We want to build a bed-top machine that slowly bends and straightens a patient's leg after knee surgery, a knee CPM machine. Physios on orthopaedic wards keep asking for one. It should take the knee from 5° past straight to 120° of bend, at any speed from 1 to 3°/s, for several hours a day. Patients are adults from 1.55 to 1.9 m tall, with a leg of up to 13.5 kg. The physio also has to be able to set the foot 20° up or down and 25° to either side.

It stands on the mattress next to the other leg, so keep it under 1.2 m long and 430 mm wide, mains connector included but not the loose cord. One nurse carries it, so 14 kg at most. It runs off a 230 V ward socket with the C13 cords the wards already have, and is rated at 50 W. IEC 60601-1 applies. If the patient tenses up, it must back off before it pushes the knee with more than 20 N m over what the leg itself needs. The patient must be able to stop it lying down, and no single electronic fault may drive the knee past its range. Nobody should be able to poke a finger or spill a drink into the works, and whatever touches the skin must come off for washing.

Plan on about 1,000 a year. We're a small metalworking shop that makes rehab equipment. Special tooling has to stay simple, even if that means some handwork per piece, and two fitters with ordinary hand tools have to build them all.

## Design

**1. What the leg asks for**

Knee to ankle is about 0.246 of body height, so 381 to 467 mm for these patients. Thighs differ by about 86 mm. The leg weighs 132 N. I estimate that lifting it, with guide friction, takes up to 285 N at the drive; this must be measured. Fully bent at the shortest thigh, I estimate up to 250 N on each side of the hip pivot, and size for 300 N.

**2. Push the leg from the bed, not from the knee**

A motor at the knee would put its gearbox beside the leg, up to 560 mm above the mattress, and would either twist the frame or need a twin on the other side. Instead, a carriage runs along one central rail and pushes a U-shaped yoke fixed to the calf frame. Two struts rise from a hip shaft to lugs under the calf tubes, so the knee rises as the carriage moves toward the hip, except near full bend with a short thigh.

If the thigh support were part of the struts, it would turn about their upper ends, 122 mm from the knee, and drag along the thigh. So the thigh frame is separate: it hangs between the knee hinges and two curved links on the struts. The carriage still fixes the angles of thigh and calf.

The side tubes stand 290 mm apart, with 255 mm clear between the hinge covers. Buffer to buffer, the stroke is 600 mm.

**3. A screw that can run all day**

A 16 x 4 trapezoidal screw would hold the leg unpowered. At 35% efficiency, though, 370 N needs 370 x 4 / (2π x 0.35) = 0.67 N m, and it wears. A 16 x 5 ball screw at 90% needs 0.33 N m.

- **Motor:** 36 mm, 24 V, geared 19 to 1, giving 0.6 N m at 1 A and 300 rpm, so 25 mm/s. Fixed resistors limit it to 0.58 A, and I rate the drive at 370 N.
- **Speed:** the worst place is 120° at the longest thigh, where a degree takes 7.5 mm: 25 / 7.5 = 3.3°/s.
- **Holding:** a ball screw runs backwards, so the motor has a spring-applied brake. 0.06 N m x 19 x 2π / 0.005 m is about 1,400 N at the nut.
- **Bearings:** two 6001 bearings take the thrust at the motor end, and a 6000 floats at the other. An Oldham coupling takes up the motor bracket's offset.

**4. A rail that is guide, beam and cover**

The 6063 aluminium extrusion is 130 mm wide and 724 mm long. Four acetal shoes slide in its channels. The yoke pin is 58.5 mm above the screw, so 370 N tips the carriage with 21.7 N m; over 62 mm between shoes that is 350 N on each pair. Shims behind the shoes suit each rail, and the nut floats so that it carries thrust only.

A 5 mm lug leaves through an 8 mm slot. Two EPDM lips meet over the slot, and the lug parts them as it passes. The lips stand higher than the hip cover, so they end 4 mm short of it. A rubber plug closes that gap, with its head under the cover and its tongue under the lips. The open slot grips it only from the sides, so it is glued in.

**5. Fitting the leg**

- **Struts:** 19 x 1.3 tube slides over 16 x 2.5, with 150 mm of travel.
- **Calf:** the same tube sizes give 350 to 500 mm from knee to ankle.
- **Locks:** star knobs clamp both. At a friction of 0.15 on two faces, a knob must press with 1,000 N to hold 300 N on a strut; whether a hand tightens it that far is to be tested. A screw in a blind groove stops each telescope from coming apart. The groove is 1.5 mm deep in a 2.5 mm wall, so the tube stays a closed ring.
- **Yoke:** 16 x 1.5 tube. At the 310 N extension cut-off, fully bent at the longest thigh, the carriage also pushes the pin up with 310 x 64 / 224 = 89 N. With the yoke at 75° to the push, that makes 310 x 0.97 + 89 x 0.26 = 324 N across it, and each arm bends at its socket with 324 x 0.222 / 2 = 36 N m. Over 227 mm³ that is about 158 MPa. 304 yields at about 205 MPa, a margin of 1.3; at the drive's full 370 N it is 189 MPa, and 1.1. That stays open: the yoke needs a thicker wall or a stronger grade.
- **Foot:** slotted discs give ±25° of tilt, and an arc slot behind the sole gives ±30° of turn.
- **Cloth:** slings and foot liner close with hook and loop, and come off for washing.

**6. Three layers before the knee is overdriven**

An angle sensor in one hinge has two separate outputs.

1. The controller reads one output and the motor current. It ends the stroke at the set angles, and turns back at 15 N m over the leg's own need.
2. Comparators on the other output drop the relay at -6.5°, or at a force ceiling, without the controller. The hand control's stop key and both end switches break the same relay circuit. The end switches open 1.5 mm before the buffers.
3. Dogs moulded into the hinges meet at -8°, with the power off too. In flexion a buffer stops the carriage first, at 125° or less; the tube sockets would meet at 126°. When the leg is straight, 370 N at 91 mm per radian gives 34 N m at the knee, or about 540 N on each of two dogs per hinge. With the leg's weight I estimate 730 N. At a dog's root that is 730 x 3 / 42 mm³ = 52 MPa, about half of what moist PA6-GF30 bears, if all four share it; to be tested.

**7. Keeping mains, signals and fingers apart**

An enclosed medical supply, inlet, mains switch, main board and keypad sit in the foot housing. Mains wires are double-insulated and clipped to the chassis. The 24 V wires run behind the motor bracket, away from the coupling. The sensor's coiled lead plugs into the hip housing and goes on through one side chamber of the rail; the hip switch's lead uses the other. The hand control has a 2 m coiled cord.

**8. How the pieces are made at 1,000 a year**

- **Rail and lips:** extruded to length. The rail's slot is milled open afterwards, so the section stays closed in the die. The slot's plug is EPDM too, from a plain two-part mould.
- **Housings, hand control:** moulded in flame-retardant ABS with 1.5° draft. Openings that cross the joint line need no slides.
- **Knee halves, calf sleeves:** glass-filled nylon, with a slide for the socket. The sleeve's slanted bore uses a loose core, placed by hand. Bores that matter are reamed.
- **Chassis, motor bracket, cam:** 3 mm steel, laser-cut, bent where needed, zinc-plated.
- **Carriage, bearing plates, hip blocks:** milled 6061, anodised.
- **Leg frame:** 304 tube, sawn or bent, with welded bosses that are tapped after welding.
- **Shafts and pins:** turned stainless 303.
- **Bought:** motor and brake, ball screw, bearings, supply, switches, display, sensor, knobs.

**9. Order of assembly, and service**

1. Choose the shims, build the carriage, and slide lips, slot plug and carriage into the rail.
2. Fit bearing plates, bearings and lock nuts.
3. Add chassis, supply, end switches, motor and main board; set each switch against the cam.
4. Fit the hip shaft, bushes and flanges, then the lower shells.
5. Wire inlet and rocker, build the keypad into its cover, and close the housings.
6. Join struts, knee hinges, calf frame and yoke; pin the yoke to the carriage.
7. Add links, foot rest and slings. Plug in the sensor, calibrate and test.

For service, the covers unscrew from below. The keypad ribbon has a loop, so the foot cover can stand beside its housing while connected.

**10. Check against the brief**

- **-5 to 120°:** met by the frame at every thigh length; on the patient's own knee, the straight end is probably missed (see below). The tightest place leaves 1.5 mm before an end switch; the tolerances of struts, calf frame and yoke must be added up against that.
- **1 to 3°/s:** the top is met, at 3.3°/s in the worst place. The slow end, about 1.3 mm/s at -5° with the shortest thigh, without a motor encoder, is to be tested.
- **13.5 kg leg:** an estimated 285 N, against a cut-off at 310 N in extension; to be tested.
- **1.55 to 1.9 m:** the adjustments cover it, at 350 to 500 mm for the calf and 150 mm for the thigh. But the frame doesn't follow a short patient's hip: missed there until the linkage changes, and then to be tested (see below).
- **Foot 20° and 25°:** met, at 25° and 30°.
- **Under 1.2 m by 430 mm:** the width is met, at 384 mm over the knobs. The base is 1,066 mm long with the connector, but fully bent at the shortest thigh the knee hinges lean back past it, to about 1.35 m overall: missed there until the linkage changes (see below).
- **14 kg:** the design mass is 11.5 kg. My tally by assemblies reaches 12.8 kg, so the first machine must be weighed.
- **230 V, 50 W:** met, with a C14 inlet for the wards' C13 cords. Motor 14 W, brake 3 W and electronics 2.5 W make about 20 W.
- **Back off below 20 N m:** set to 15 N m, but not shown. At 120° and the longest thigh, the 5 N m between is only 5 / 0.43 = 12 N at the nut. If the motor current can't show that through the friction, the nut needs a force sensor.
- **Patient stop, IEC 60601-1:** the stop key drops the relay without the controller; to be tested. The standard isn't shown to be met: insulation, leakage and the risk file are open, and so are gaps or guards against trapped fingers, between struts, links and thigh tubes and where the lug enters the foot cover's notch.
- **No single fault past the range:** missed by a few degrees on the frame, and by up to about 21° on the patient's own knee. If the controller fails, the relay drops only at -6.5°, or at about 125° with the longest thigh, where a knee 16° more bent than the frame would be at 141°. A second controller on the sensor's other output must replace the comparators, and drop the relay whenever the knee nears a set angle too fast to stop there; whether that leaves the full travel is to be tested.
- **Closed works, washable cloth:** lips, slot plug and covers close the works, but for a 3 mm vent hole under the hip housing and 3 mm vent slots under the foot housing, all too small for a finger. Without the plug, a spill would run into the rail through the 4 mm at the lips' hip end. Spills are to be tested. Washing is met.
- **Hours every day:** the screw's 13.5 kN rating is 36 times its 370 N. Shoe and brush wear are to be tested, and fatigue at the frame's welds worked out.
- **Simple tooling, two fitters:** only the knee and sleeve moulds need slides. 1,000 a year leaves about 3.5 hours per machine; to be tested.

Weak spots, and what must change:

- The frame's hip point wanders as the knee bends, by an estimated 19 mm at the longest thigh and 122 mm at the shortest. The linkage must be laid out anew to follow short patients, stay within 1.2 m, clear the mattress and bring the real knee to -5°.
- The sensor reads the frame, and the real knee may be 9 to 16° more bent. The physio must check the limits on the leg, and keys in the angle measured there; the controller corrects for it, but never takes the frame past -5°, since the relay drops at -6.5°. The second controller must do the same.
- At the shortest thigh, fully bent, the hip blocks come within 1 mm of the plane of the feet, so they will touch a soft mattress.
- The force ceilings behind the controller lie well above 15 N m. At 120° and the longest thigh, 100 N in flexion is about 43 N m at the knee, and 310 N in extension about 133 N m, the leg's weight included. The second controller must drop the relay before 20 N m over the leg's own need; how it measures the force and learns that need has to be worked out.

The model below still lacks the new linkage, the stronger yoke, the gaps or guards against trapped fingers and the second controller: no release without them.

design.py (build123d, millimetres) builds the pieces and their assembly, and ends with product, the parts list, where each made piece names the folder of its shop programs. Part 1 of 4:

FILE: design.py
"""Knee continuous passive motion machine: a ball-screw carriage folds a six-bar leg frame."""
import cmath
import functools
import math

from build123d import *

# Sizes are in the bed frame: x from the hip pivot to the foot end, y across, z up. BED turns it into the product's frame.

HIP_Z = 27
SIDE = 145  # the side frames, from the middle
STRUT_ANGLE, CALF_ANGLE, THIGH_ANGLE = 38.5, -21, 38.5
STRUT_OFFSET = 43  # the strut's axis passes the hip pivot
STRUT_MOUTH, STRUT_CORNER, STRUT_BEND, STRUT_TIP, STRUT_BEND_R = 165, 382, 42, 43, 38
CLAMP_AT = 192  # clamp knob and link pivot, along the strut
LUG_AT, LUG_DROP = 120, 22  # the strut's top pivot, from the knee
THIGH_PIVOT, CALF_LENGTH = 215, 450
YOKE_ROOT, YOKE_ANGLE, YOKE_DEPTH, CLEVIS_REACH = 252, 30, 257, 30
STROKE = (-405, 195)  # from buffer to buffer: knee 125 to -7 degrees, at the longest thigh
KNEE_STOP, KNEE_FOLDED = -8, 126  # at any thigh length, the dogs in the knee hinges meet at the first, the sockets at the second
THIGH_SHORTEN, FOOT_TILT, FOOT_TURN = 150, 25, 30  # the ranges set by hand
CALF_ADJUST = (-100, 50)  # the longest takes a patient of 1.9 m, and keeps the foot rest a finger's gap above the rail

# Tubes
TUBE, INNER, BRACE = 19, 16, 14
TUBE_WALL, INNER_WALL, YOKE_WALL, BRACE_WALL = 1.3, 2.5, 1.5, 2
LOWER_STRUT_L = 230  # its upper end stays short of the outer tube's bend
STRUT_STOP_AT, CALF_STOP_AT, STOP_SCREW = 176, 212, 3  # a screw in each outer tube runs in a groove of the inner one
STOP_BOSS_D, STOP_BOSS_COLLAR, STOP_BOSS_TOP = 5, 7, 12  # the welded boss that holds it; its top, from the tube's axis
STOP_GROOVE = (4, 1.5)  # width and depth: the tube stays a closed ring under the knob's stud
THIGH_END, EXTENSION_L, EXTENSION_PAST = 228, 310, 6
BRACE_R, BRACE_ANGLE, BRACE_SET_IN = 150, 58, 6
YOKE_START, YOKE_KNEE, YOKE_SPLAY, YOKE_R = 38, 120, 27, 56
PIN_D = 4  # spring pins through sockets and hubs

# Rail
RAIL_X0, RAIL_X1 = 76, 800  # both ends lie inside the housings
RAIL_HALF, RAIL_Z0, RAIL_SHOULDER, RAIL_TOP, RAIL_WALL = 65, 9, 56.5, 62.5, 2
RIDGE_HALF, RIDGE_FOOT, VALLEY, SLOT = 14, 59.5, (38, 55.5), 8
WEB_Y, LEDGE_Y, CHANNEL, RIB_Y, RIB_H = 34, 25, 16.5, 25, 5  # guide channels and screw ribs
SCREW_Z = 32.5  # ball screw's axis
PORTS = [(side * 40, z) for side in (-1, 1) for z in (16, 48.5)]  # M5 screw ports
RAIL_SCREWS = [(x, side * 29) for x in (95, 150, 788) for side in (-1, 1)]  # M4 from below
LIP_Y, LIP_TOP, LIP_X0, LIP_NECK, LIP_FOOT = 9, 71, 108, (2.6, 1.8), (5, 2)
SLOT_PLUG_X, SLOT_PLUG_HEAD, SLOT_PLUG_TONGUE = (98, 116), [(12.5, 0), (12.5, 1.8)], [(5.8, 0), (5.8, 2.3), (0.4, 6.75)]  # ends; half widths and heights above the rail

# Drive
SCREW_D, SCREW_LEAD, SCREW_X0, SCREW_X1 = 16, 5, 73, 804
JOURNAL, JOURNAL_L, JOURNAL_THREAD, DRIVE_END, DRIVE_END_L, TAIL, TAIL_L = 12, 36, 14, 10, 10, 10, 11
NUT_D, NUT_L, NUT_FLANGE, NUT_FLANGE_T, NUT_FLATS, NUT_PCD = 28, 40, 48, 10, 40, 38
CARRIAGE_L, CARRIAGE_W, CARRIAGE_UNDER, CARRIAGE_OVER, CARRIAGE_BACK = 93, 47, 16.5, 22, 89  # the cam beneath it runs 2 above the rail's floor
CARRIAGE_CLEAR, LUG_T, LUG_FLOOR, LUG_SLOT_L, LUG_SCREWS, LUG_SCREW_Z, LUG_SCREW_SEAT = 17, 5, 10, 40, (64, 86), 16, 13
NUT_BORE, NUT_WASHER, NUT_SHOULDER, WAVE_WASHER = 29, 1, (5, 12), 0.5  # the nut floats on two shoulder screws, level with its axis
SHOE_L, SHOE_H, SHOE_T, SHOE_PEG, SHOE_PEG_L, SHOE_AT = 24, 16.2, 9.9, 8, 4.5, (19, 81)
SHOE_SHIM = (9, 15, 0.5)  # DIN 988, chosen from 0.1 to 1 thick to suit the rail, for 0.1 to 0.2 of side play
PLATE_HALF, PLATE_TOP, END_PLATE_T, BLOCK_T = 48, 54, 12, 20
END_PLATE_NOTCH, BLOCK_NOTCH = (56, 8.8), (18, 8.2)  # width and height of the ways for the cam
FIXED_BEARING, FLOATING_BEARING = (12, 17.1, 28, 8), (10, 15.1, 26, 8)  # 6001 and 6000: bore, inner ring, outside, width
BEARING_CLEAR, RETAINER, RETAINER_PCD, SPACER_D, SPACER_L = 22, 42, 42, 16.5, 7
BLOCK_SCREWS = [(RAIL_X1 + BLOCK_T / 2, side * 28) for side in (-1, 1)]
BUFFER = (26, 18, 10)  # outside, bore, length
COUPLING_X, COUPLING_D, COUPLING_L = 840, 25, 30
MOTOR_X, MOTOR_D, GEARBOX_L, MOTOR_L, MOTOR_SHAFT, MOTOR_BOSS, MOTOR_PCD = 880, 36, 33, 57, 8, 22, 28
MOTOR_BRACKET_HALF, MOTOR_BRACKET_FOOT, MOTOR_BRACKET_TOP = 36, 30, 52
MOTOR_BRACKET_SCREWS = [(MOTOR_X + 20, side * 27) for side in (-1, 1)]
BRAKE_D, BRAKE_L, MOTOR_TABS = 33, 15, 12  # the brake sits on the motor's rear shaft

# End switches, outside the rail's ends; a cam under the carriage presses each from the side
SWITCH_X, SWITCH_CASE, SWITCH_HOLES = (47, 842.5), (27.8, 15.9, 10.3), [(-11.1, 5.15), (11.1, -5.15)]  # V3 pattern
SWITCH_HINGE, SWITCH_ARM, SWITCH_LIFT, SWITCH_ROLLER = (-11.5, 8.2), (25, 3.6), 6.8, 13.4
SWITCH_PRESSED = 15  # from a switch's middle to the cam: 0.8 past its operating point, and 0.8 short of its stop
SWITCH_EARLY, SWITCH_RUN = 1.5, 2.5  # they open so far before the buffers, outside the knee's -5 to 120 degrees; the ramps end so much further on
SWITCH_SET = 1.5  # each slides so far either way in slots of the chassis: toward the cam until it just opens, with the carriage SWITCH_EARLY from its buffer
SWITCH_PLATE_W = 7  # the tapped plate that clamps each
CAM_HIP, CAM_FOOT, CAM_RAMP, CAM_SCREWS = (-23, -18.5), (-4, 4), (7, 3), [(50, -13), (74, -13)]  # the flanks of its two fingers

# Chassis
STEEL_T, CHASSIS_Z = 3, 6
EAR_Y, EAR_R = 106, 11  # outer face and end radius of the hip chassis' bearing ears
HIP_CHASSIS_BAR, HIP_CHASSIS_END, HIP_CHASSIS_HALF = 30, 160, 46
HIP_CHASSIS_WINDOWS = [(110, 0, 84, 40), (12, 0, 16, 120)]  # x, y, length, width
FOOT_CHASSIS = [(780, 38, 2), (808, 38, 6), (808, 120, 4), (827, 120, 3), (827, 139, 3), (926, 139, 4), (926, 82, 4), (952, 82, 4)]
FOOT_CHASSIS_WINDOWS = [(874, -92, 68, 74), (928, 0, 26, 60), (868, 90, 46, 76), (850, 12, 44, 36)]  # x, y, length, width
HIP_FLOOR_SCREWS = [(x, side * y) for x, y in ((18, 78), (122, 29)) for side in (-1, 1)]
FOOT_FLOOR_SCREWS = [(x, side * y) for x, y in ((814, 78), (942, 66)) for side in (-1, 1)]
SUPPLY_AT, SUPPLY_SIZE, SUPPLY_HOLES = (868, 90), (99, 82, 30), (74, 62)
MAIN_BOARD_AT, MAIN_BOARD, MAIN_BOARD_HOLES, STANDOFF_L = (874, -92), (92, 88), (82, 78), 10
BOARD_T, BOARD_CORNER, EARTH_AT = 1.6, 3, (920, 62)
MAINS_X, MAINS_WIRE, CLIP_BORE, CLIP_REACH, CLIP_Y = 947, 2.6, 6.6, 10, (-75, -38, 38)  # the mains wires cross the chassis in three clips
FEED_WIRE, FEED_CLIP_T, FEED_CLIP_Y, FEED_CLIP_Z = 2, 1.2, 29, 36  # the 24 V wires cross in two clips behind the motor bracket, which shields them from the coupling

# Housings
WALL, DRAFT, FLOOR_Z, LIP_H = 3, 1.5, 3, 2
FOOT_SEAM, FOOT_X0, FOOT_X1, FOOT_HALF, FOOT_BACK_R, FOOT_FRONT_R, FOOT_EDGE_R = 28, 800, 969, 158, 16, 40, 10
FOOT_NOSE, FOOT_BULGE = (768, 116), (995, 105)  # tip and radius of the two round bays
PANEL_X, PANEL_Z, PANEL_FALL = 865, 84, 0.1  # the keypad's plane: a point on it, and its fall toward the end wall
FOOT_NOTCH_X, FOOT_NOTCH_HALF, NOTCH_WALL = 802, 15.5, 2
FOOT_PILLARS = [(x, side * y, z) for x, y, z in ((818, 136, 64), (940, 134, 52), (968, 32, 53)) for side in (-1, 1)]
FOOT_FEET = [(x, side * y) for x, y in ((822, 110), (918, 102)) for side in (-1, 1)]
POD_D, POD_H, POD_DRAFT, RUBBER_T = 26, 14, 10, 3  # the feet stand on pods, so that the hip blocks clear the bed at the shortest thigh
MAINS_Y, ROCKER_Z, ROCKER_CUT = 100, FOOT_SEAM, (22.2, 30.2)
INLET_Z, INLET_CUT, INLET_SCREWS = 24, (27.5, 32), 20  # IEC 60320 C14 inlet, screwed
HAND_SOCKET_Y, HAND_SOCKET_Z = 108, 18
HIP_SEAM, HIP_HALF, HIP_HORN, HIP_BACK, HIP_FRONT, HIP_EDGE_R = 24, 125, -45, -19, 172, 7
HIP_SHOULDER, HIP_NOSE_HALF = 84, 72  # the body narrows from the first, and meets the rail at the second
LOBES, LOBE_TOP, LOBE_EDGE_R, LOBE_BLEND = [(22, 90, 16), (60, 154, 28), (136, 154, 52), (169, 66, 16)], 39, 11, 7
HIP_SLOT_X, HIP_SLOT_HALF = 104, 11
HIP_HEIGHTS_X = range(-60, 181, 30)
HIP_HEIGHTS = {0: (22, 30, 39.5, 51.5, 63, 67.5, 68, 67.5, 66.5), 66: (25, 33, 42, 52.5, 63, 66.5, 66.5, 65, 62.5), 132: (31, 39.5, 48, 56, 62.5, 64, 61, 56, 51)}
HIP_PILLARS = [(x, side * y, z) for x, y, z in ((48, 62, 39), (92, 92, 45)) for side in (-1, 1)]
HIP_FEET = [(x, side * y) for x, y in ((-14, 90), (66, 114)) for side in (-1, 1)]
LEAD_AT, LEAD_SOCKET_D = (128, 116), 10  # the knee sensor's lead plugs into the far lobe
VENT_AT = (120, -116)  # a small hole in the near lobe's floor

# Keypad: x runs down its plane from PANEL_X
OVERLAY_X, OVERLAY_HALF, OVERLAY_CORNERS, EMBOSS = (-1, 94), 68, (2, 34, 20, 8), 0.3
OVERLAY_T, OVERLAY_RECESS = 0.254, 0.3  # 10 mil film
WINDOW_AT, WINDOW, WINDOW_T = (27, -20), (40, 72), 1
SINGLE_KEYS = [(71, -37.5, 11, 14, 2), (71, -8, 11, 14, 2), (22, 53, 11, 14, 5.5), (46, 53, 11, 14, 5.5), (68, 33, 10, 14, 5), (68, 54, 10, 14, 5)]  # x, y, length, width, corner
START_KEY, KEY_ROW_AT, KEY_ROW_PITCH = (83.5, 43.5, 12, 25, 6), (33, 32), 12
KEYS = [*SINGLE_KEYS, START_KEY, *[(KEY_ROW_AT[0] + KEY_ROW_PITCH * (k - 1.5), KEY_ROW_AT[1], 10, 14, 1.5) for k in range(4)]]
KEY_FREE, START_HOLE, KEY_ROW_HOLE = 2, (14, 28, 7), (51, 18, 3)  # the film lies free round each pad, and along the whole row
TACT_H, KEY_PLAY = 13, 0.15  # each switch's own stem reaches up to its pad: 0.4 of travel, and 2 to 3.5 N with the film
PANEL_BOARD_X, PANEL_BOARD_HALF, PANEL_BOARD_DEPTH = (-13, 93), 72, OVERLAY_RECESS - EMBOSS + KEY_PLAY + TACT_H  # it lies parallel to the keypad
PANEL_SCREWS, PANEL_PILOT = [(-7, -66), (-7, 66), (85, -66), (85, 66), (58, 10)], (2.4, 7.5)
LCD = (50, 78, 8)

# Hip pivot
SHAFT_D, SHAFT_BAR, SHAFT_PILOT, SHAFT_PIN_Y = 12, 13, 6, 115
FLANGE_D, FLANGE_T, FLANGE_HUB, FLANGE_SCREWS = 32, 5, 18, 12.5
BLOCK_Y, BLOCK_W, BLOCK_PLATE, BLOCK_HEAD, BLOCK_HEAD_HALF, BLOCK_TAIL, BLOCK_CHAMFER = 132, 30, 13, 26, 13, 3, 4

# Strut top, curved links, yoke pin
FORK_L, FORK_SLOT, FORK_SLOT_L, FORK_FLATS, FORK_SPIGOT, PIVOT_D = 20, 4.3, 15, 16, 6, 6
CALF_LUG_T, CALF_LUG_R, CALF_LUG_BASE = 4, 8, 30
LINK_T, LINK_W, LINK_BOW, LINK_EYE, LINK_OUT = 3, 22, 20, 12, 15  # the link's inner face, from the tube's axis
BOSS_D, BOSS_COLLAR, BOSS_FOOT, BUSH_FLANGE, BUSH_FLANGE_T = 10, 14, 8.3, 16, 2
CLEVIS_W, CLEVIS_GAP, CLEVIS_R, CLEVIS_WEB, CLEVIS_SADDLE, YOKE_BUSH_D, LUG_EYE = 26, 19, 9, 5, 2, 15, 10

# Knee hinges
KNEE_D, KNEE_GAP, KNEE_H, KNEE_WALL, KNEE_BOSS, KNEE_BOSS_TOP, KNEE_BORE, KNEE_SCREWS = 47, 0.5, 13.5, 3, 16, 9.5, 10, 17
SOCKET_D, SOCKET_START, SOCKET_FLOOR, SOCKET_END, SOCKET_PIN = 26, 25.5, 28, 56, 43
KNEE_WAIST, KNEE_WAIST_H = 45, 5
KNEE_RECESS, KNEE_FLOOR, DOG_R, DOG_ARC = (9, 20), 3, (12, 19.5), 21  # two dogs stand in a ring-shaped recess of each half
COVER_T, CAP_H, KNEE_JOURNAL, KNEE_PIN_END = 4, 12, 8, 12.5
SENSOR_D, SENSOR_H, SENSOR_EAR, SENSOR_TURN, ROTOR_D = 22, 6, (6.6, 2), 120, 10  # a through-shaft angle sensor, screwed to the far knee's outer half
STUB_D, STUB_FLAT, STUB_END = 6, 1.5, 20  # the knee pin's flatted end drives its rotor
LEAD_D, TIE_AT, TIE_LEAD = 3.6, -64, 11.5  # the sensor's lead is tied to the far thigh tube
COIL_D, COIL_TURNS, COIL_WAY = 13, 40, [(151, 135, 345), (184, 128, 205), (154, 120, 96)]

# Knobs
KNOB_TIP = INNER / 2 - 0.03  # a tightened stud dents the inner tube
STAR_D, STAR_H, STAR_HUB, ANKLE_KNOB = 38, 19, (14, 8), (25, 11, 12, 37)  # hub: diameter, height; knob: head, its height, neck, length

# Calf sleeves
SLEEVE_X0, SLEEVE_X1, SLEEVE_D, CALF_TUBE_END, SLEEVE_KNOB, SLEEVE_BOSS, SLEEVE_BOSS_H = 244, 315, 27, 316, 299, 17, 22
INSERT_D, INSERT_PILOT, INSERT_L = 8, 7.3, 14  # the knob's threaded insert also pins the sleeve to its tube
BRANCH_D, BRANCH_L, BRANCH_PIN = 23, 65, 53

# Foot rest
HUB_D, HUB_OUT, HUB_IN, DISC_D, DISC_T, HUB_SPIGOT, ANKLE_KNOB_R, ANKLE_SLOT = 24, 13, 12, 54, 4, 12, 19.5, 6.5
FRICTION_T, BRACKET_T, BRACKET_W, BRACKET_FACE, BRACKET_FRONT, BRACKET_R, BRACKET_CORNER = 1, 4, 70, 72, 35, 18, 22
FOOT_PIVOT_Z, FOOT_KNOB_R, FOOT_SLEEVE, BACKING, BACKING_T = -18, 31, 9, (80, 74), 2
SOLE_T, SOLE_HALF, SOLE_R, SOLE_TIP, SOLE_Z = 3, 55, 9, 40, (-36, 176)
PAD_T, PAD_Z, PAD_TONGUE, PAD_EDGE = 3, (-30, 126), (40, 170), 41  # the liner, and the half width and top of its tongue
TAPE_T, TAPE_Z, TAPE_STRIP, RIVET_X, RIVET_TOP = 2, (129, 153), (25, -10), 48, 141  # hook-and-loop under the liner
STRAP_T, STRAP_W, STRAP_ROOT, STRAP_TURN, STRAP_R, STRAP_TAIL, STRAP_PATCH = 2, 38, -65, 20, 12, 66, 60
RING_AT, RING_LEAN, RING, RING_WIRE, RING_LOOP = (12, 18), 20, (46, 18), 4, 19  # the buckle, along the middle of its wire
NEAR_WING = [(PAD_EDGE, 48, 0), (PAD_EDGE, 112, 0), (19, 82, 60), (1, 36, 0), (33, 24, 0)]  # x, z, corner radius
WING_LEG, WING_R, WING_FOLD, WING_OUT, WING_BACK, WING_LIFT = 16, 4.5, 100, 66, 45, 70  # the far wing folds outward and doubles back
WING_ROOT_Z, WING_TURN_Z, WING_END_Z = (72, 121), (54, 72), (50, 85)
CUFF_L, CUFF_END_Z, CUFF_ROOT_Z = 23, (66, 126), (42, 102)  # the near wing's cuff lies over the plate's flange

# Slings
MESH_T, BINDING_W, LOOP_R, FLAP_R, BELLY_R = 4, 5, 11.5, 300, 350
CALF_SLING, THIGH_SLING = (150, 243, 13, 36), (-205, -112, 12, 42)  # from, to, sag of the flap, sag of the belly
CLOSURE_W, CLOSURE_ARC, THREAD_D = 73, 16, 0.8
FLAP_END, UNDER_END, LAYER = 11, 13, 6  # degrees round their arcs; from the flap to the layer beneath it

# Hand control and mains plug
MAINS_PLUG_AT, HANK_AT, HANK_R, HANK_TURNS = (850, 205, 18.5 - POD_H), (1090, 300), 70, 4  # 2.3 m of cord
HAND_AT, HAND_SIZE, HAND_SEAM, HAND_WALL, HAND_R = (465, 96), (110, 46, 23), 9, 2, 14
HAND_KEYS = [(-22, 16, 7.4), (2, 10, 7.3), (20, 10, 7.3)]  # x, diameter, height of its switch: the stop key's microswitch, then two tact switches
HAND_SCREWS, HAND_BOARD, HAND_KEY_PLAY, MAT_T = (-41, 35), (94, 30), 0.25, 1
HAND_COIL_D, HAND_COIL_TURNS, HAND_COIL_X = 18, 44, (555, 725)  # the coiled cord holds 2 m

LOW = (Align.CENTER, Align.CENTER, Align.MIN)
HIGH = (Align.CENTER, Align.CENTER, Align.MAX)
SIDES = (-1, 1)


def polar(length, angle):
    return cmath.rect(length, math.radians(angle))


def heading(step):
    return math.degrees(cmath.phase(step))


# The pivots in the side view, as x + iz
HIP_AT = complex(0, HIP_Z)
CLAMP = HIP_AT + complex(CLAMP_AT, STRUT_OFFSET) * polar(1, STRUT_ANGLE)
STRUT_TOP = HIP_AT + (complex(STRUT_CORNER, STRUT_OFFSET) + polar(STRUT_TIP, STRUT_BEND)) * polar(1, STRUT_ANGLE)
KNEE = STRUT_TOP - complex(LUG_AT, -LUG_DROP) * polar(1, CALF_ANGLE)
THIGH_EYE = KNEE - polar(THIGH_PIVOT, THIGH_ANGLE)
YOKE_PIN = KNEE + (YOKE_ROOT + polar(YOKE_DEPTH + CLEVIS_REACH, -YOKE_ANGLE)) * polar(1, CALF_ANGLE)
LINK_L = abs(THIGH_EYE - CLAMP)
BRACKET_HALF = SIDE - HUB_IN - DISC_T - FRICTION_T
STRAP = Pos(RING_AT[0], 0, RING_AT[1]) * Rot(0, 90 + RING_LEAN, 0)  # about the buckle: x down the near wing, z across the webbing
SOLE_BACK = BRACKET_FACE - BRACKET_T - BACKING_T

BED = Pos(0, 0, POD_H) * Rot(0, 0, -90)


def frame(at, angle):
    """A link's frame: its origin on a pivot, x along the link, y across the bed."""
    return BED * Pos(at.real, 0, at.imag) * Rot(0, -angle, 0)


HIP = frame(HIP_AT, STRUT_ANGLE)
STRUT = HIP * Pos(0, 0, STRUT_OFFSET)
FORK = frame(STRUT_TOP, STRUT_ANGLE + STRUT_BEND)
CALF = frame(KNEE, CALF_ANGLE)
THIGH = frame(KNEE, THIGH_ANGLE)
LINK = frame(CLAMP, heading(THIGH_EYE - CLAMP))
YOKE = CALF * Pos(YOKE_ROOT, 0, 0) * Rot(0, YOKE_ANGLE, 0)
ANKLE = CALF * Pos(CALF_LENGTH, 0, 0)
PIN = frame(YOKE_PIN, 0)
CARRIAGE = BED * Pos(YOKE_PIN.real - CARRIAGE_BACK, 0, SCREW_Z)
HAND = BED * Pos(*HAND_AT, -POD_H)
PANEL = Plane((PANEL_X, 0, PANEL_Z), x_dir=(1, 0, -PANEL_FALL), z_dir=(PANEL_FALL, 0, 1))
ALONG, BACK, DOWN, UPRIGHT = Rot(0, 90, 0), Rot(0, -90, 0), Rot(180, 0, 0), Rot(90, 0, 0)  # a piece's z to +x, -x, -z and -y


def across(side):
    """A piece's z outward on that side, its x along the link."""
    return Rot(-90 * side, 0, 0)


def outward(side):
    """A piece's z outward on that side, its y up."""
    return UPRIGHT if side < 0 else Rot(-90, 0, 180)


def rectangle(at, size):
    return [(at[0] + i * size[0] / 2, at[1] + j * size[1] / 2) for i in SIDES for j in SIDES]


def ring_of(diameter):
    """Four places on a bolt circle, at 45 degrees."""
    return [(p.real, p.imag) for p in (polar(diameter / 2, 45 + 90 * k) for k in range(4))]


SUPPLY_SCREWS, STANDOFFS = rectangle(SUPPLY_AT, SUPPLY_HOLES[::-1]), rectangle(MAIN_BOARD_AT, MAIN_BOARD_HOLES)
SWITCH_Y = (CAM_HIP[1] + SWITCH_PRESSED, CAM_FOOT[0] - SWITCH_PRESSED)
SWITCH_SCREWS = [(x + turn * u, y + turn * v) for x, y, turn in zip(SWITCH_X, SWITCH_Y, SIDES) for u, v in SWITCH_HOLES]
CLIP_SCREWS = [(MAINS_X - CLIP_REACH, y) for y in CLIP_Y]
INLET_HOLES = [(MAINS_Y + side * INLET_SCREWS, INLET_Z) for side in SIDES]

# ---------------------------------------------------------------- Outlines and bodies that several pieces use

def corners(points):
    """A face through (x, y, corner radius)."""
    with BuildSketch() as outline:
        Polygon(*[p[:2] for p in points], align=None)
        for x, y, radius in points:
            if radius:
                fillet(outline.vertices().sort_by_distance((x, y, 0))[0], radius)
    face = outline.sketch.face()
    return face if face.normal_at().Z > 0 else -face


def rounded(length, width, corner, at=(0, 0)):
    """A rounded rectangle; a slot or a disc where the corners meet."""
    with BuildSketch() as outline:
        with Locations(at):
            if length == width == 2 * corner:
                Circle(corner)
            elif math.isclose(length, 2 * corner):
                SlotOverall(width, length, rotation=90)
            else:
                RectangleRounded(length, width, corner)
    return outline.sketch.face()


def both_sides(half):
    """Half an outline, followed by its mirror image in the second axis."""
    return half + [(-a, b, r) for a, b, r in reversed(half)]


def both_flanks(half):
    """Half an outline, followed by its mirror image in the first axis."""
    return half + [(a, -b, r) for a, b, r in reversed(half)]


def inset_by(face, inset):
    with BuildSketch() as plan:
        add(face)
        if inset:
            offset(amount=-inset)
    return plan.sketch.face()


def drafted(plan, z, height, draft=DRAFT):
    """A prism on the plan that narrows from z, upward or downward."""
    prism = Solid.extrude_taper(plan, (0, 0, abs(height)), draft)
    return Pos(0, 0, z) * (prism if prism.center().Z * height > 0 else prism.mirror(Plane.XY))


def post(x, y, z, height, d, draft=1):
    """A boss or core pin: d across at z, narrowing upward or downward."""
    return Solid.make_cone(d / 2, d / 2 - abs(height) * math.tan(math.radians(draft)), abs(height), Plane((x, y, z), z_dir=(0, 0, height)))


def prism(face, plane, length):
    return Solid.extrude(plane * face, plane.z_dir * length)


def rail_outline():
    return corners(both_sides([(RAIL_HALF, RAIL_Z0, 13), (RAIL_HALF, RAIL_SHOULDER, 12), (*VALLEY, 60), (RIDGE_HALF, RIDGE_FOOT, 1.5), (RIDGE_HALF, RAIL_TOP, 1)]))


# ---------------------------------------------------------------- Housings

def roof(xs, ys, heights, inset):
    """All that lies above a smooth surface through a grid of heights."""
    grid = [[Vector(x, y, z - inset) for x, z in zip(xs, row)] for y, row in zip(ys, heights)]
    return Solid.extrude(Face.make_surface_from_array_of_points(grid, tol=0.05, min_deg=3, max_deg=3), (0, 0, 90))


def crowned(plan, seam, above, radius):
    """A drafted body on the plan, cut off by the roof, its top edge rounded."""
    with BuildPart() as body:
        add(drafted(plan, seam, 65))
        add(above, mode=Mode.SUBTRACT)
        fillet(body.faces().filter_by(GeomType.BSPLINE).edges(), radius)
    return body.part


def pad(plan, seam, height, radius):
    """A drafted body on the plan with a flat end, its edge rounded."""
    with BuildPart() as body:
        add(drafted(plan, seam, height))
        fillet(body.faces().sort_by(Axis.Z)[-1 if height > 0 else 0].edges(), radius)
    return body.part


def foot_plan(inset=0):
    bays = [(Pos(tip + way * radius, 0) * Rot(0, 0, 90 - 90 * way) * Circle(radius)) & (Pos(tip, 0) * Rectangle(100, 2 * FOOT_HALF)) for (tip, radius), way in ((FOOT_NOSE, 1), (FOOT_BULGE, -1))]
    with BuildSketch() as plan:
        add(corners(both_flanks([(FOOT_X0, FOOT_HALF, FOOT_BACK_R), (FOOT_X1, FOOT_HALF, FOOT_FRONT_R)])))
        add(bays)
        fillet([v for v in plan.vertices() if 50 < abs(v.Y) < 90], 14)
    return inset_by(plan.sketch.face(), inset)


def foot_height(x, y):
    """The keypad's plane, which rolls off at the back, the front and the front corners."""
    wing = (max(abs(y) - 72, 0) / 84) ** 2 * (x - 815) / 14
    return PANEL_Z - PANEL_FALL * (x - PANEL_X) - max(860 - x, 0) ** 2 / 440 - max(x - 960, 0) ** 2 / 400 - wing


def foot_roof(inset):
    xs, ys = range(760, 1001, 12), range(-168, 169, 24)
    return roof(xs, ys, [[foot_height(x, y) for x in xs] for y in ys], inset)


def hip_roof(inset):
    ys = sorted({side * y for y in HIP_HEIGHTS for side in SIDES})
    return roof(HIP_HEIGHTS_X, ys, [HIP_HEIGHTS[abs(y)] for y in ys], inset)


def foot_dome(inset=0):
    return crowned(foot_plan(inset), FOOT_SEAM, foot_roof(inset), FOOT_EDGE_R - inset)


def pods(places, inset):
    """The hollow stubs that carry the rubber feet."""
    return [post(x, y, FLOOR_Z + inset + 0.5, -POD_H - 0.5, POD_D - 2 * inset + 1, POD_DRAFT) for x, y in places]


def foot_tray(inset=0):
    plan = foot_plan(inset)
    with BuildPart() as tray:
        add(pad(plan, FOOT_SEAM, FLOOR_Z + inset - FOOT_SEAM, 4 - inset))
        add(pods(FOOT_FEET, inset))
    return tray.part


def hip_plans(inset=0):
    """The body with its two horns, and the lobes that stand out at its sides."""
    body = [(HIP_BACK, 62, 60), (HIP_HORN, 102, 13), (HIP_HORN, HIP_HALF, 11), (HIP_SHOULDER, HIP_HALF, 45), (HIP_FRONT, HIP_NOSE_HALF, 12)]
    return [inset_by(corners(both_flanks(half)), inset) for half in (body, LOBES)]


def hip_plan(inset=0):
    """Grown and shrunk again, which rounds the corners between body and lobes."""
    body, lobes = hip_plans()
    return inset_by(inset_by((body + lobes).faces()[0], -LOBE_BLEND), LOBE_BLEND + inset)


def hip_dome(inset=0):
    """The lobes blend into the body."""
    plans = hip_plans(inset)
    body = crowned(plans[0], HIP_SEAM, hip_roof(inset), HIP_EDGE_R - inset)
    lobes = pad(plans[1], HIP_SEAM, LOBE_TOP - HIP_SEAM - inset, LOBE_EDGE_R - inset)
    with BuildPart() as dome:
        add(body)
        add(lobes)
        fillet([edge for edge in new_edges(body, lobes, combined=dome.part) if edge.center().Z > HIP_SEAM + 1], LOBE_BLEND + inset)
    return dome.part


def hip_tray(inset=0):
    plan = hip_plan(inset)
    with BuildPart() as tray:
        add(pad(plan, HIP_SEAM, FLOOR_Z + inset - HIP_SEAM, 4 - inset))
        add(pods(HIP_FEET, inset))
    return tray.part


def rail_gap(seam, x, length):
    """The opening round the rail, widest at the seam."""
    half = [(RAIL_HALF + 0.3, RAIL_Z0 - 0.4, 13), (RAIL_HALF + 0.8, seam, 0), (RAIL_HALF + 0.3, RAIL_SHOULDER + 0.4, 12), (VALLEY[0], VALLEY[1] + 0.4, 60), (RIDGE_HALF + 0.7, RIDGE_FOOT + 0.4, 0), (RIDGE_HALF + 0.4, RAIL_TOP + 0.4, 0)]
    return prism(corners(both_sides(half)), Plane.YZ.offset(x), length)


def foot_openings():
    """For the rail, the rocker and the inlet."""
    cuts = [rail_gap(FOOT_SEAM, FOOT_NOSE[0] - 8, RAIL_X1 + 8.4 - FOOT_NOSE[0])]
    for side, z, (wide, high) in zip(SIDES, (ROCKER_Z, INLET_Z), (ROCKER_CUT, INLET_CUT)):
        half = [(wide / 2, z - high / 2, 0), (wide / 2 + 0.25, FOOT_SEAM, 0), (wide / 2, z + high / 2, 0)]
        cuts.append(Pos(0, side * MAINS_Y) * prism(corners(both_sides(half)), Plane.YZ.offset(FOOT_X1 - 8), 14))
    return cuts


def hip_openings():
    """For the rail and the two hubs of the hip shaft."""
    hole = Pos(0, HIP_Z) * Circle(FLANGE_HUB / 2 + 1) + corners(both_sides([(FLANGE_HUB / 2 + 0.6, HIP_SEAM - 4, 0), (FLANGE_HUB / 2 + 1.6, HIP_SEAM, 0), (FLANGE_HUB / 2 + 0.6, HIP_Z + 4, 0)]))
    return [rail_gap(HIP_SEAM, HIP_FRONT - 16, 22)] + [prism(hole.face(), Plane.XZ.offset(side * HIP_HALF - 7), 14) for side in SIDES]


def lug_slot(end, out, half, radius):
    """The way of the carriage's lug and the lips through a cover."""
    return drafted(corners(both_flanks([(out, half + 0.5, 0), (end, half + 0.5, radius)])), PLATE_TOP, 38)


def notch_walls():
    """They shut the foot cover's notch off from the electrics, down to the rail and the bearing block."""
    half, high = FOOT_NOTCH_HALF + 0.5 + NOTCH_WALL, 32
    plan = corners(both_flanks([(FOOT_NOSE[0] - 4, half, 0), (FOOT_NOTCH_X + NOTCH_WALL, half, 2 + NOTCH_WALL)]))
    return (drafted(plan, PLATE_TOP + 0.3 + high, -high, 0.5) & foot_dome(WALL / 2)).solids()[0]


def bosses(places, roof_above, outside, pilot):
    """Screw bosses that hang from a cover, cored up to its wall."""
    made = []
    for x, y, z in places:
        boss = post(x, y, z + 40, -40, outside + 1.4).cut(roof_above)
        made.append(boss.cut(post(x, y, z, boss.bounding_box().max.Z - z - 3, pilot, 0.5)))
    return made


def pillars(places):
    return [post(x, y, FLOOR_Z + 2, z - FLOOR_Z - 2, 16) for x, y, z in places]


def screw_wells(places):
    return [post(x, y, FLOOR_Z - 1, z - FLOOR_Z - 2, 11).fuse(post(x, y, z - 4, 4.5, 4.7)) for x, y, z in places]


def floor_holes(countersunk, clear):
    """Countersinks for the chassis screws, and room for the heads and tips under the chassis."""
    sinks = [Solid.make_cone(4.4, 1.7, 2.7, Plane((x, y, FLOOR_Z - 1))).fuse(post(x, y, FLOOR_Z + 1, 2.5, 3.5)) for x, y in countersunk]
    return sinks + [post(x, y, FLOOR_Z - 1, WALL + 1.5, 11) for x, y in clear]


def tip_pockets(places):
    """Room in a floor for the tips of screws that pass the chassis."""
    return [post(x, y, FLOOR_Z + WALL + 0.5, -1.7, 5.5) for x, y in places]


def lip(plan, seam):
    return prism((plan(1.6) - plan(2.8)).faces()[0], Plane.XY.offset(seam), LIP_H)


def rebate(plan, seam):
    return prism(plan(1.4), Plane.XY.offset(seam - 1), LIP_H + 1.3)


def overlay_outline():
    x0, x1 = OVERLAY_X
    return corners([(x, side * OVERLAY_HALF, r) for (x, side), r in zip(((x0, -1), (x1, -1), (x1, 1), (x0, 1)), OVERLAY_CORNERS)])


def key_holes():
    singles = [rounded(length + 2 * KEY_FREE, width + 2 * KEY_FREE, 3, (x, y)) for x, y, length, width, _ in SINGLE_KEYS]
    return singles + [rounded(*START_HOLE, START_KEY[:2]), rounded(*KEY_ROW_HOLE, KEY_ROW_AT)]


def window_outline(more):
    return rounded(WINDOW[0] + 2 * more, WINDOW[1] + 2 * more, 1.5, WINDOW_AT)


PANEL_SEAT = PANEL.offset(-PANEL_BOARD_DEPTH)


def panel_bosses(roof_above):
    """They end on the board's slanted plane. Their thin cores lie along the pull, and are drilled out square to the board."""
    middles = [PANEL_SEAT.from_local_coords((x, y, PANEL_PILOT[1] / 2)) for x, y in PANEL_SCREWS]
    return [boss.split(PANEL_SEAT) for boss in bosses([(p.X, p.Y, p.Z - 5) for p in middles], roof_above, 6.2, 1.6)]


# Each shell as its body, the room inside, what stands in the room, the openings in its rim, and what is sunk into it from outside.

@functools.cache
def foot_top_features():
    above = foot_roof(1.5)
    inside = bosses(FOOT_PILLARS, above, 8.4, 3.4) + panel_bosses(above)
    recesses = ((inset_by(overlay_outline(), -0.2), OVERLAY_RECESS), (window_outline(2.8), OVERLAY_RECESS + WINDOW_T), (window_outline(0), WALL + 0.5))
    sunk = [Solid.extrude(PANEL.offset(-depth) * outline, (0, 0, depth + 2)) for outline, depth in recesses]
    sunk += [Pos(0, 0, 1) * Solid.extrude(PANEL * outline, (0, 0, -WALL - 2)) for outline in key_holes()]
    return foot_dome(), [foot_dome(WALL), rebate(foot_plan, FOOT_SEAM)], inside + [notch_walls()], foot_openings() + [lug_slot(FOOT_NOTCH_X, FOOT_NOSE[0] - 8, FOOT_NOTCH_HALF, 2)], sunk


@functools.cache
def foot_bottom_features():
    vents = [prism(rounded(3, 8, 1.5, (838 + 7 * k, side * 146)), Plane.XY.offset(FLOOR_Z - 1), WALL + 1.5) for k in range(12) for side in SIDES]
    sunk = screw_wells(FOOT_PILLARS) + floor_holes(FOOT_FLOOR_SCREWS, RAIL_SCREWS[4:] + BLOCK_SCREWS + SUPPLY_SCREWS + MOTOR_BRACKET_SCREWS + SWITCH_SCREWS[2:]) + vents
    return foot_tray(), [foot_tray(WALL), *tip_pockets(CLIP_SCREWS)], pillars(FOOT_PILLARS) + [lip(foot_plan, FOOT_SEAM)], foot_openings(), sunk


@functools.cache
def hip_top_features():
    holes = [post(*LEAD_AT, LOBE_TOP + 1, -WALL - 2, LEAD_SOCKET_D + 0.3)]
    return hip_dome(), [hip_dome(WALL), rebate(hip_plan, HIP_SEAM)], bosses(HIP_PILLARS, hip_roof(2), 8.4, 3.4), hip_openings() + [lug_slot(HIP_SLOT_X, HIP_FRONT + 6, HIP_SLOT_HALF, 9)], holes


@functools.cache
def hip_bottom_features():
    sunk = screw_wells(HIP_PILLARS) + floor_holes(HIP_FLOOR_SCREWS, RAIL_SCREWS[:4] + SWITCH_SCREWS[:2]) + [post(*VENT_AT, FLOOR_Z - 1, WALL + 1.5, 3)]
    return hip_tray(), [hip_tray(WALL)], pillars(HIP_PILLARS) + [lip(hip_plan, HIP_SEAM)], hip_openings(), sunk


def shell(body, room, inside, openings, sunk):
    with BuildPart() as piece:
        add(body)
        for hollow in room:
            add(hollow, mode=Mode.SUBTRACT)
        add(inside)
        for opening in openings:
            add(opening, mode=Mode.SUBTRACT)
        add(sunk, mode=Mode.SUBTRACT)
    return piece.part


HAND_SOCKET = Pos(FOOT_X0 + WALL + (FOOT_SEAM - HAND_SOCKET_Z) * math.tan(math.radians(DRAFT)), HAND_SOCKET_Y, HAND_SOCKET_Z) * Rot(0, -90 - DRAFT, 0)


def make_foot_top():
    moulded, (d, depth) = shell(*foot_top_features()), PANEL_PILOT
    pilot = turned([(d / 2, 0), (d / 2, depth), (0.05, depth + 0.3 * d)])
    with BuildPart() as top:
        add(moulded)
        add([PANEL_SEAT * Pos(*place) * pilot for place in PANEL_SCREWS], mode=Mode.SUBTRACT)
    return top.part


def make_foot_bottom():
    moulded = shell(*foot_bottom_features())
    with BuildPart() as bottom:
        add(moulded)
        with Locations(HAND_SOCKET):
            Cylinder(6.1, 10, mode=Mode.SUBTRACT)  # GX12 panel hole
        add([drill((FOOT_X1, y, z), (-1, 0, 0), 3.4, WALL + 1) for y, z in INLET_HOLES], mode=Mode.SUBTRACT)
    return bottom.part


def make_hip_top():
    return shell(*hip_top_features())


def make_hip_bottom():
    return shell(*hip_bottom_features())


def embosses(z):
    """A raised pad over each key, with walls at 45 degrees."""
    return [drafted(rounded(*size, (x, y)), z, EMBOSS, 45) for x, y, *size in KEYS]


def make_overlay():
    """A closed film, stuck down all round the keys' holes and the window."""
    with BuildPart() as overlay:
        with BuildSketch():
            add(overlay_outline())
            add(window_outline(0), mode=Mode.SUBTRACT)
        extrude(amount=OVERLAY_T)
        add(embosses(OVERLAY_T))
        add(embosses(0), mode=Mode.SUBTRACT)
    return overlay.part


def make_window():
    with BuildPart() as window:
        extrude(window_outline(2.5), amount=WINDOW_T, dir=(0, 0, 1))
    return window.part


def bare_board(size, holes):
    with BuildPart() as board:
        with BuildSketch():
            RectangleRounded(*size, BOARD_CORNER)
            with Locations(*holes):
                Circle(1.6, mode=Mode.SUBTRACT)
        extrude(amount=BOARD_T)
    return board.part


PANEL_BOARD_AT, PANEL_BOARD = sum(PANEL_BOARD_X) / 2, (PANEL_BOARD_X[1] - PANEL_BOARD_X[0], 2 * PANEL_BOARD_HALF)
PANEL_BOARD_HOLES = [(x - PANEL_BOARD_AT, y) for x, y in PANEL_SCREWS]


def make_panel_board():
    return bare_board(PANEL_BOARD, PANEL_BOARD_HOLES)


def make_main_board():
    return bare_board(MAIN_BOARD, rectangle((0, 0), MAIN_BOARD_HOLES))


# ---------------------------------------------------------------- Hand control

def hand_plan(inset=0):
    return rounded(HAND_SIZE[0] - 2 * inset, HAND_SIZE[1] - 2 * inset, HAND_R - inset)


def hand_opening():
    return [Solid.make_cylinder(3.2, 9, Plane((HAND_SIZE[0] / 2 - 5, 0, HAND_SEAM), z_dir=(1, 0, 0)))]


def hand_top_features():
    high, board = HAND_SIZE[2] - HAND_SEAM, HAND_SEAM + BOARD_T
    inside = [post(x, 0, HAND_SIZE[2] - 1, board + 1 - HAND_SIZE[2], 6.4).cut(post(x, 0, board, HAND_SIZE[2] - HAND_WALL - board, 2.4, 0.5)) for x in HAND_SCREWS]
    sunk = [post(x, 0, HAND_SIZE[2] + 1, -HAND_WALL - 1.5, d + 0.8) for x, d, _ in HAND_KEYS]
    return pad(hand_plan(), HAND_SEAM, high, 5), [pad(hand_plan(HAND_WALL), HAND_SEAM, high - HAND_WALL, 3)], inside, hand_opening(), sunk


def hand_bottom_features():
    inside = [post(x, 0, 1, HAND_SEAM - 1, 10) for x in HAND_SCREWS]
    sunk = [post(x, 0, -1, HAND_SEAM - 1, 6.4).fuse(post(x, 0, HAND_SEAM - 3, 3.5, 3.3)) for x in HAND_SCREWS]
    return pad(hand_plan(), HAND_SEAM, -HAND_SEAM, 5), [pad(hand_plan(HAND_WALL), HAND_SEAM, HAND_WALL - HAND_SEAM, 3)], inside, hand_opening(), sunk


def make_hand_top():
    return shell(*hand_top_features())


def make_hand_bottom():
    return shell(*hand_bottom_features())


def make_hand_board():
    return bare_board(HAND_BOARD, [(x, 0) for x in HAND_SCREWS])


HAND_MAT_Z = HAND_SIZE[2] - HAND_WALL - 0.1 - MAT_T


def make_hand_keys():
    board = HAND_SEAM + BOARD_T
    with BuildPart() as mat:
        with BuildSketch(Plane.XY.offset(HAND_MAT_Z)):
            with Locations((-3, 0)):
                RectangleRounded(64, 26, 4)
        extrude(amount=MAT_T)
        for x, d, switch in HAND_KEYS:
            add([post(x, 0, HAND_MAT_Z, MAT_T + HAND_WALL + 1.2, d), post(x, 0, HAND_MAT_Z, board + switch + HAND_KEY_PLAY - HAND_MAT_Z, 6)])
        add([post(x, y, HAND_MAT_Z, board - HAND_MAT_Z, 4) for x, y in rectangle((-3, 0), (56, 20))])
    return mat.part


# ---------------------------------------------------------------- Strips, tubes and turned pieces

def strip(start, angle, moves, thickness):
    """The section of a bent strip. Its middle runs from start by moves: a length, or (radius, angle)."""
    flanks = []
    for side in SIDES:
        at, way, edges = start + polar(side * thickness / 2, angle + 90), angle, []
        for move in moves:
            if isinstance(move, tuple):
                turn = math.copysign(90, move[1])
                radius = move[0] - side * thickness / 2 * turn / 90
                centre = at + polar(radius, way + turn)
                points = [centre + polar(radius, way - turn + move[1] * k / 2) for k in range(3)]
                way += move[1]
            else:
                points = [at, at + polar(move, way)]
            edges.append((Edge.make_three_point_arc if len(points) == 3 else Edge.make_line)(*[(p.real, p.imag) for p in points]))
            at = points[-1]
        flanks.append(edges)
    ends = [Edge.make_line(flanks[0][k] @ t, flanks[1][k] @ t) for k, t in ((0, 0), (-1, 1))]
    return Face(Wire([ends[0], *flanks[0], ends[1], *flanks[1]]))


def channel(base, tip, half, radius):
    """The middle of a U that opens toward -x: start, heading and moves."""
    leg = base - tip - radius
    return complex(tip, -half), 0, [leg, (radius, 90), 2 * (half - radius), (radius, 90), leg]


def bent_tube(points, radius, d, wall):
    with BuildPart() as tube:
        with BuildLine() as path:
            FilletPolyline(*points, radius=radius)
        with BuildSketch(Plane(points[0], z_dir=Vector(points[1]) - Vector(points[0]))):
            Circle(d / 2)
            Circle(d / 2 - wall, mode=Mode.SUBTRACT)
        sweep(path=path.wire())
    return tube.part


def straight_tube(x0, x1, d, wall):
    with BuildPart() as tube:
        with BuildSketch(Plane.YZ.offset(x0)):
            Circle(d / 2)
            Circle(d / 2 - wall, mode=Mode.SUBTRACT)
        extrude(amount=x1 - x0)
    return tube.part


def drill(at, way, d, depth):
    return Solid.make_cylinder(d / 2, depth, Plane(at, z_dir=way))


def tapped(at, way, d, pitch, thread, depth):
    """A blind tapped hole, its thread at the major diameter."""
    return drill(at, way, d, thread).fuse(drill(at, way, d - pitch, depth))


def turned(profile, bore=0, lead_in=0.3):
    """A piece turned about z from its outside (radius, z), listed from the bottom up."""
    low, high, r = profile[0][1], profile[-1][1], bore / 2
    inside = [(r + lead_in, high), (r, high - lead_in), (r, low + lead_in), (r + lead_in, low)] if bore and lead_in else [(r, high), (r, low)]
    with BuildPart() as piece:
        with BuildSketch(Plane.XZ):
            Polygon(*profile, *inside, align=None)
        revolve(axis=Axis.Z)
    return piece.part


def grooved(piece, groove):
    d, z, width = groove
    with BuildPart() as pin:
        add(piece)
        with BuildSketch(Plane.XY.offset(z)):
            Circle(d)
            Circle(d / 2, mode=Mode.SUBTRACT)
        extrude(amount=width, mode=Mode.SUBTRACT)
    return pin.part


def stepped(low, steps, edge=0.3):
    """The outside of a turned piece from (diameter, upper end) steps, its outer edges broken."""
    points = []
    for k, (d, high) in enumerate(steps):
        r = d / 2
        below, above = (steps[j][0] if 0 <= j < len(steps) else 0 for j in (k - 1, k + 1))
        points += [(r - edge, low), (r, low + edge)] if d - below > 4 * edge else [(r, low)]
        points += [(r, high - edge), (r - edge, high)] if d - above > 4 * edge else [(r, high)]
        low = high
    return points

# ---------------------------------------------------------------- Rail and drive

def rail_section():
    """As extruded: the slot is still closed."""
    floor, low, high = RAIL_Z0 + RAIL_WALL, SCREW_Z - CHANNEL / 2, SCREW_Z + CHANNEL / 2
    ledges = [p for z in (low - RAIL_WALL, high) for p in ((WEB_Y, z, 0), (LEDGE_Y, z, 0.8), (LEDGE_Y, z + RAIL_WALL, 0.8), (WEB_Y, z + RAIL_WALL, 0))]
    middle = [(RIB_Y, floor, 0.5), (RIB_Y, RAIL_Z0 + RIB_H, 0.5), (WEB_Y, RAIL_Z0 + RIB_H, 1), *ledges, (WEB_Y, VALLEY[1] - 2, 1), (RIDGE_HALF, RIDGE_FOOT - 3, 5)]
    with BuildSketch() as section:
        add(rail_outline())
        add(corners(both_sides(middle)), mode=Mode.SUBTRACT)
        for side in SIDES:
            web, boss, wall = WEB_Y + RAIL_WALL, PORTS[-1][0] + 4.8, RAIL_HALF - RAIL_WALL
            chamber = [(boss, floor, 1), (wall, floor, 10.5), (wall, RAIL_SHOULDER - RAIL_WALL, 9.5), (boss, VALLEY[1] - RAIL_WALL + 0.3, 1), (boss, PORTS[1][1] - 4.8, 4), (web, PORTS[1][1] - 4.8, 1), (web, PORTS[0][1] + 4.8, 1), (boss, PORTS[0][1] + 4.8, 4)]
            add(corners([(side * y, z, r) for y, z, r in chamber]), mode=Mode.SUBTRACT)
            with Locations((side * LIP_Y, RAIL_TOP)):  # T-groove for a lip
                Rectangle(LIP_NECK[0], 2 * LIP_NECK[1], mode=Mode.SUBTRACT)
                with Locations((0, -LIP_NECK[1] - LIP_FOOT[1] / 2)):
                    RectangleRounded(*LIP_FOOT, 0.4, mode=Mode.SUBTRACT)
        with Locations(*PORTS):
            Circle(2.1, mode=Mode.SUBTRACT)
    return section.sketch.face()


def make_rail():
    with BuildPart() as rail:
        add(prism(rail_section(), Plane.YZ.offset(RAIL_X0), RAIL_X1 - RAIL_X0))
        with Locations((RAIL_X0, 0, RIDGE_FOOT)):
            Box(2 * RAIL_X1, SLOT, 10, mode=Mode.SUBTRACT)
        add([drill((x, y, z), (way, 0, 0), 5, 14) for x, way in ((RAIL_X0, 1), (RAIL_X1, -1)) for y, z in PORTS], mode=Mode.SUBTRACT)
        add([drill((x, y, RAIL_Z0), (0, 0, 1), d, RIB_H + 1) for places, d in ((RAIL_SCREWS, 4), (HIP_FLOOR_SCREWS[2:], 4.5)) for x, y in places], mode=Mode.SUBTRACT)
    return rail.part


def lip_section():
    """The two tips meet over the middle of the slot, and the passing lug parts them."""
    neck, (wide, high), tip = LIP_NECK[0] / 2 + 0.04, LIP_FOOT, -LIP_Y
    root, top = -LIP_NECK[1], LIP_TOP - RAIL_TOP
    foot = [(neck, 0, 0), (neck, root, 0), (wide / 2 - 0.15, root, 0.4), (wide / 2 - 0.15, root - high + 0.2, 0.4)]
    return corners(both_sides(foot) + [(-3, 0, 0), (-3, 1.2, 0), (-1.6, 1.2, 0), (tip, top - 1.2, 0.4), (tip, top, 0.4), (tip + 1.7, top, 0.8), (1.8, 1.2, 0), (1.8, 0, 0)])


LIP_L = RAIL_X1 - LIP_X0


def make_slot_lip():
    with BuildPart() as seal:
        add(prism(lip_section(), Plane.YZ.offset(-LIP_L / 2), LIP_L))
    return seal.part


def make_slot_plug():
    """It slides into the slot from the hip end: its flat head lies under the hip cover, its tongue under the lips."""
    stem = [(SLOT / 2, RIDGE_FOOT - 3, 0), (SLOT / 2, RAIL_TOP, 0)]
    with BuildPart() as plug:
        for top, x0, x1 in ((SLOT_PLUG_HEAD, SLOT_PLUG_X[0], LIP_X0), (SLOT_PLUG_TONGUE, LIP_X0, SLOT_PLUG_X[1])):
            add(prism(corners(both_sides(stem + [(y, RAIL_TOP + z, 0) for y, z in top])), Plane.YZ.offset(x0), x1 - x0))
    return plug.part


def plate_outline(notch):
    """Both plates at the rail's ends, about the screw's axis; the notch passes a finger of the cam."""
    low, (wide, high) = RAIL_Z0 - SCREW_Z, notch
    return [(wide / 2, low + high, 5.5), (wide / 2, low, 0), (PLATE_HALF, low, 2), (PLATE_HALF, PLATE_TOP - SCREW_Z, 2)]


PLATE_HOLES = [(y, z - SCREW_Z) for y, z in PORTS]


def bearing_plate(thickness, seat, depth, notch):
    """It lies on the rail at z = 0."""
    with BuildPart() as plate:
        extrude(corners(both_sides(plate_outline(notch))), amount=thickness, dir=(0, 0, 1))
        with Locations((0, 0, thickness)):
            CounterBoreHole(BEARING_CLEAR / 2, seat / 2, depth)
            chamfer(plate.edges().filter_by(GeomType.CIRCLE).filter_by(lambda e: e.radius == seat / 2).sort_by(Axis.Z)[-1], 0.4)
            with Locations(*PLATE_HOLES):
                Hole(2.75)
    return plate.part


def make_end_plate():
    return bearing_plate(END_PLATE_T, FLOATING_BEARING[2], END_PLATE_T - 2, END_PLATE_NOTCH)


def make_bearing_block():
    with BuildPart() as block:
        add(bearing_plate(BLOCK_T, FIXED_BEARING[2], 2 * FIXED_BEARING[3], BLOCK_NOTCH))
        add([tapped((x, y, BLOCK_T), (0, 0, -1), 4, 0.7, 10, 13) for x, y in ring_of(RETAINER_PCD)], mode=Mode.SUBTRACT)
        add([tapped((y, RAIL_Z0 - SCREW_Z, x - RAIL_X1), (0, 1, 0), 5, 0.8, 11, 14) for x, y in BLOCK_SCREWS], mode=Mode.SUBTRACT)
    return block.part


def make_retainer():
    with BuildPart() as retainer:
        with BuildSketch():
            RectangleRounded(RETAINER, RETAINER, 6)
            Circle(BEARING_CLEAR / 2 + 0.5, mode=Mode.SUBTRACT)
            with Locations(*ring_of(RETAINER_PCD)):
                Circle(2.25, mode=Mode.SUBTRACT)
            with Locations((0, -RETAINER / 2)):  # the cam passes here
                RectangleRounded(BLOCK_NOTCH[0], 12, 3, mode=Mode.SUBTRACT)
        extrude(amount=STEEL_T)
    return retainer.part


SPACER = stepped(0, [(SPACER_D, SPACER_L)])


def make_bearing_spacer():
    return turned(SPACER, JOURNAL + 0.1)


def make_buffer():
    with BuildPart() as buffer:
        Cylinder(BUFFER[0] / 2, BUFFER[2], align=LOW)
        Hole(BUFFER[1] / 2)
    return buffer.part


def make_carriage():
    """Along x from the face that the nut pushes, about the screw's axis. The nut lies free in its bore."""
    half = CARRIAGE_W / 2
    with BuildPart() as carriage:
        with Locations((0, 0, -CARRIAGE_UNDER)):
            Box(CARRIAGE_L, CARRIAGE_W, CARRIAGE_UNDER + CARRIAGE_OVER, align=(Align.MIN, Align.CENTER, Align.MIN))
        with Locations(BACK):
            CounterBoreHole(CARRIAGE_CLEAR / 2, NUT_BORE / 2, NUT_L + 1)
        chamfer(carriage.edges().filter_by(GeomType.CIRCLE).sort_by(Axis.X)[0], 0.5)
        add([tapped((0, side * NUT_PCD / 2, 0), (1, 0, 0), 4, 0.7, 9.5, 12) for side in SIDES], mode=Mode.SUBTRACT)
        add([tapped((x, y, -CARRIAGE_UNDER), (0, 0, 1), 3, 0.5, 6.5, 8.5) for x, y in CAM_SCREWS], mode=Mode.SUBTRACT)
        with BuildSketch(Plane.XY.offset(LUG_FLOOR)):
            with Locations((CARRIAGE_L, 0)):
                SlotOverall(2 * LUG_SLOT_L, LUG_T + 0.1)
        extrude(amount=CARRIAGE_OVER, mode=Mode.SUBTRACT)
        for x in LUG_SCREWS:
            add([drill((x, -half, LUG_SCREW_Z), (0, 1, 0), d, depth) for d, depth in ((8, half - LUG_SCREW_SEAT), (4.5, half), (4, CARRIAGE_W))], mode=Mode.SUBTRACT)
        add([drill((x, side * half, 0), (0, -side, 0), SHOE_PEG, SHOE_PEG_L + 0.5) for x in SHOE_AT for side in SIDES], mode=Mode.SUBTRACT)
    return carriage.part


def make_carriage_lug():
    """About the yoke pin."""
    front, floor = CARRIAGE_L - CARRIAGE_BACK, SCREW_Z + LUG_FLOOR - YOKE_PIN.imag
    back, top = front - LUG_SLOT_L + 3, floor + CARRIAGE_OVER - LUG_FLOOR
    with BuildPart() as lug:
        with BuildSketch():
            add(corners([(back, floor, 0), (front, floor, 0), (front, top, 0), (10, -24, 6), (10, 10, 9.9), (-7, 10, 9.9), (back, top + 6, 6)]))
            Circle(LUG_EYE / 2, mode=Mode.SUBTRACT)
            with Locations(*[(x - CARRIAGE_BACK, floor + LUG_SCREW_Z - LUG_FLOOR) for x in LUG_SCREWS]):
                Circle(2.1, mode=Mode.SUBTRACT)
        extrude(amount=LUG_T / 2, both=True)
    return lug.part


def cam_outline():
    """In the carriage's frame. Each finger ends in a ramp, and goes on level behind it."""
    origin, (long, high) = YOKE_PIN.real - CARRIAGE_BACK, CAM_RAMP
    hip, foot = (x + side * (SWITCH_ROLLER + SWITCH_EARLY - SWITCH_RUN) - origin - end for x, side, end in zip(SWITCH_X, SIDES, STROKE))
    back, front = CAM_SCREWS[0][0] - 8, CAM_SCREWS[1][0] + 8
    return corners([(hip - long, CAM_HIP[0], 0.5), (front, CAM_HIP[0], 3), (front, CAM_FOOT[0], 5), (foot, CAM_FOOT[0], 2), (foot + long, CAM_FOOT[0] + high, 1), (foot + long, CAM_FOOT[1], 1),
                    (back, CAM_FOOT[1], 3), (back, CAM_HIP[1], 5), (hip, CAM_HIP[1], 2), (hip - long, CAM_HIP[1] - high, 1)])


CAM_SINK = 6.9  # for ISO 10642 M3


def make_switch_cam():
    with BuildPart() as cam:
        extrude(cam_outline(), amount=STEEL_T, dir=(0, 0, 1))
        with Locations(*[Pos(x, y, 0) * DOWN for x, y in CAM_SCREWS]):
            CounterSinkHole(1.7, CAM_SINK / 2, counter_sink_angle=90)
    return cam.part


def switch_slots(places):
    return [rounded(3.4, 3.4 + 2 * SWITCH_SET, 1.7, place) for place in places]


def switch_plate_outline():
    with BuildSketch() as outline:
        SlotCenterPoint((0, 0), SWITCH_HOLES[0], SWITCH_PLATE_W)
    return outline.sketch.face()


def make_switch_plate():
    """It lies on an end switch, and takes both its screws."""
    with BuildPart() as plate:
        extrude(switch_plate_outline(), amount=STEEL_T, dir=(0, 0, 1))
        with Locations(*SWITCH_HOLES):
            Hole(1.5)
    return plate.part


def shoe_core():
    return post(0, 0, 3, -1 - SHOE_PEG_L, 3.6)
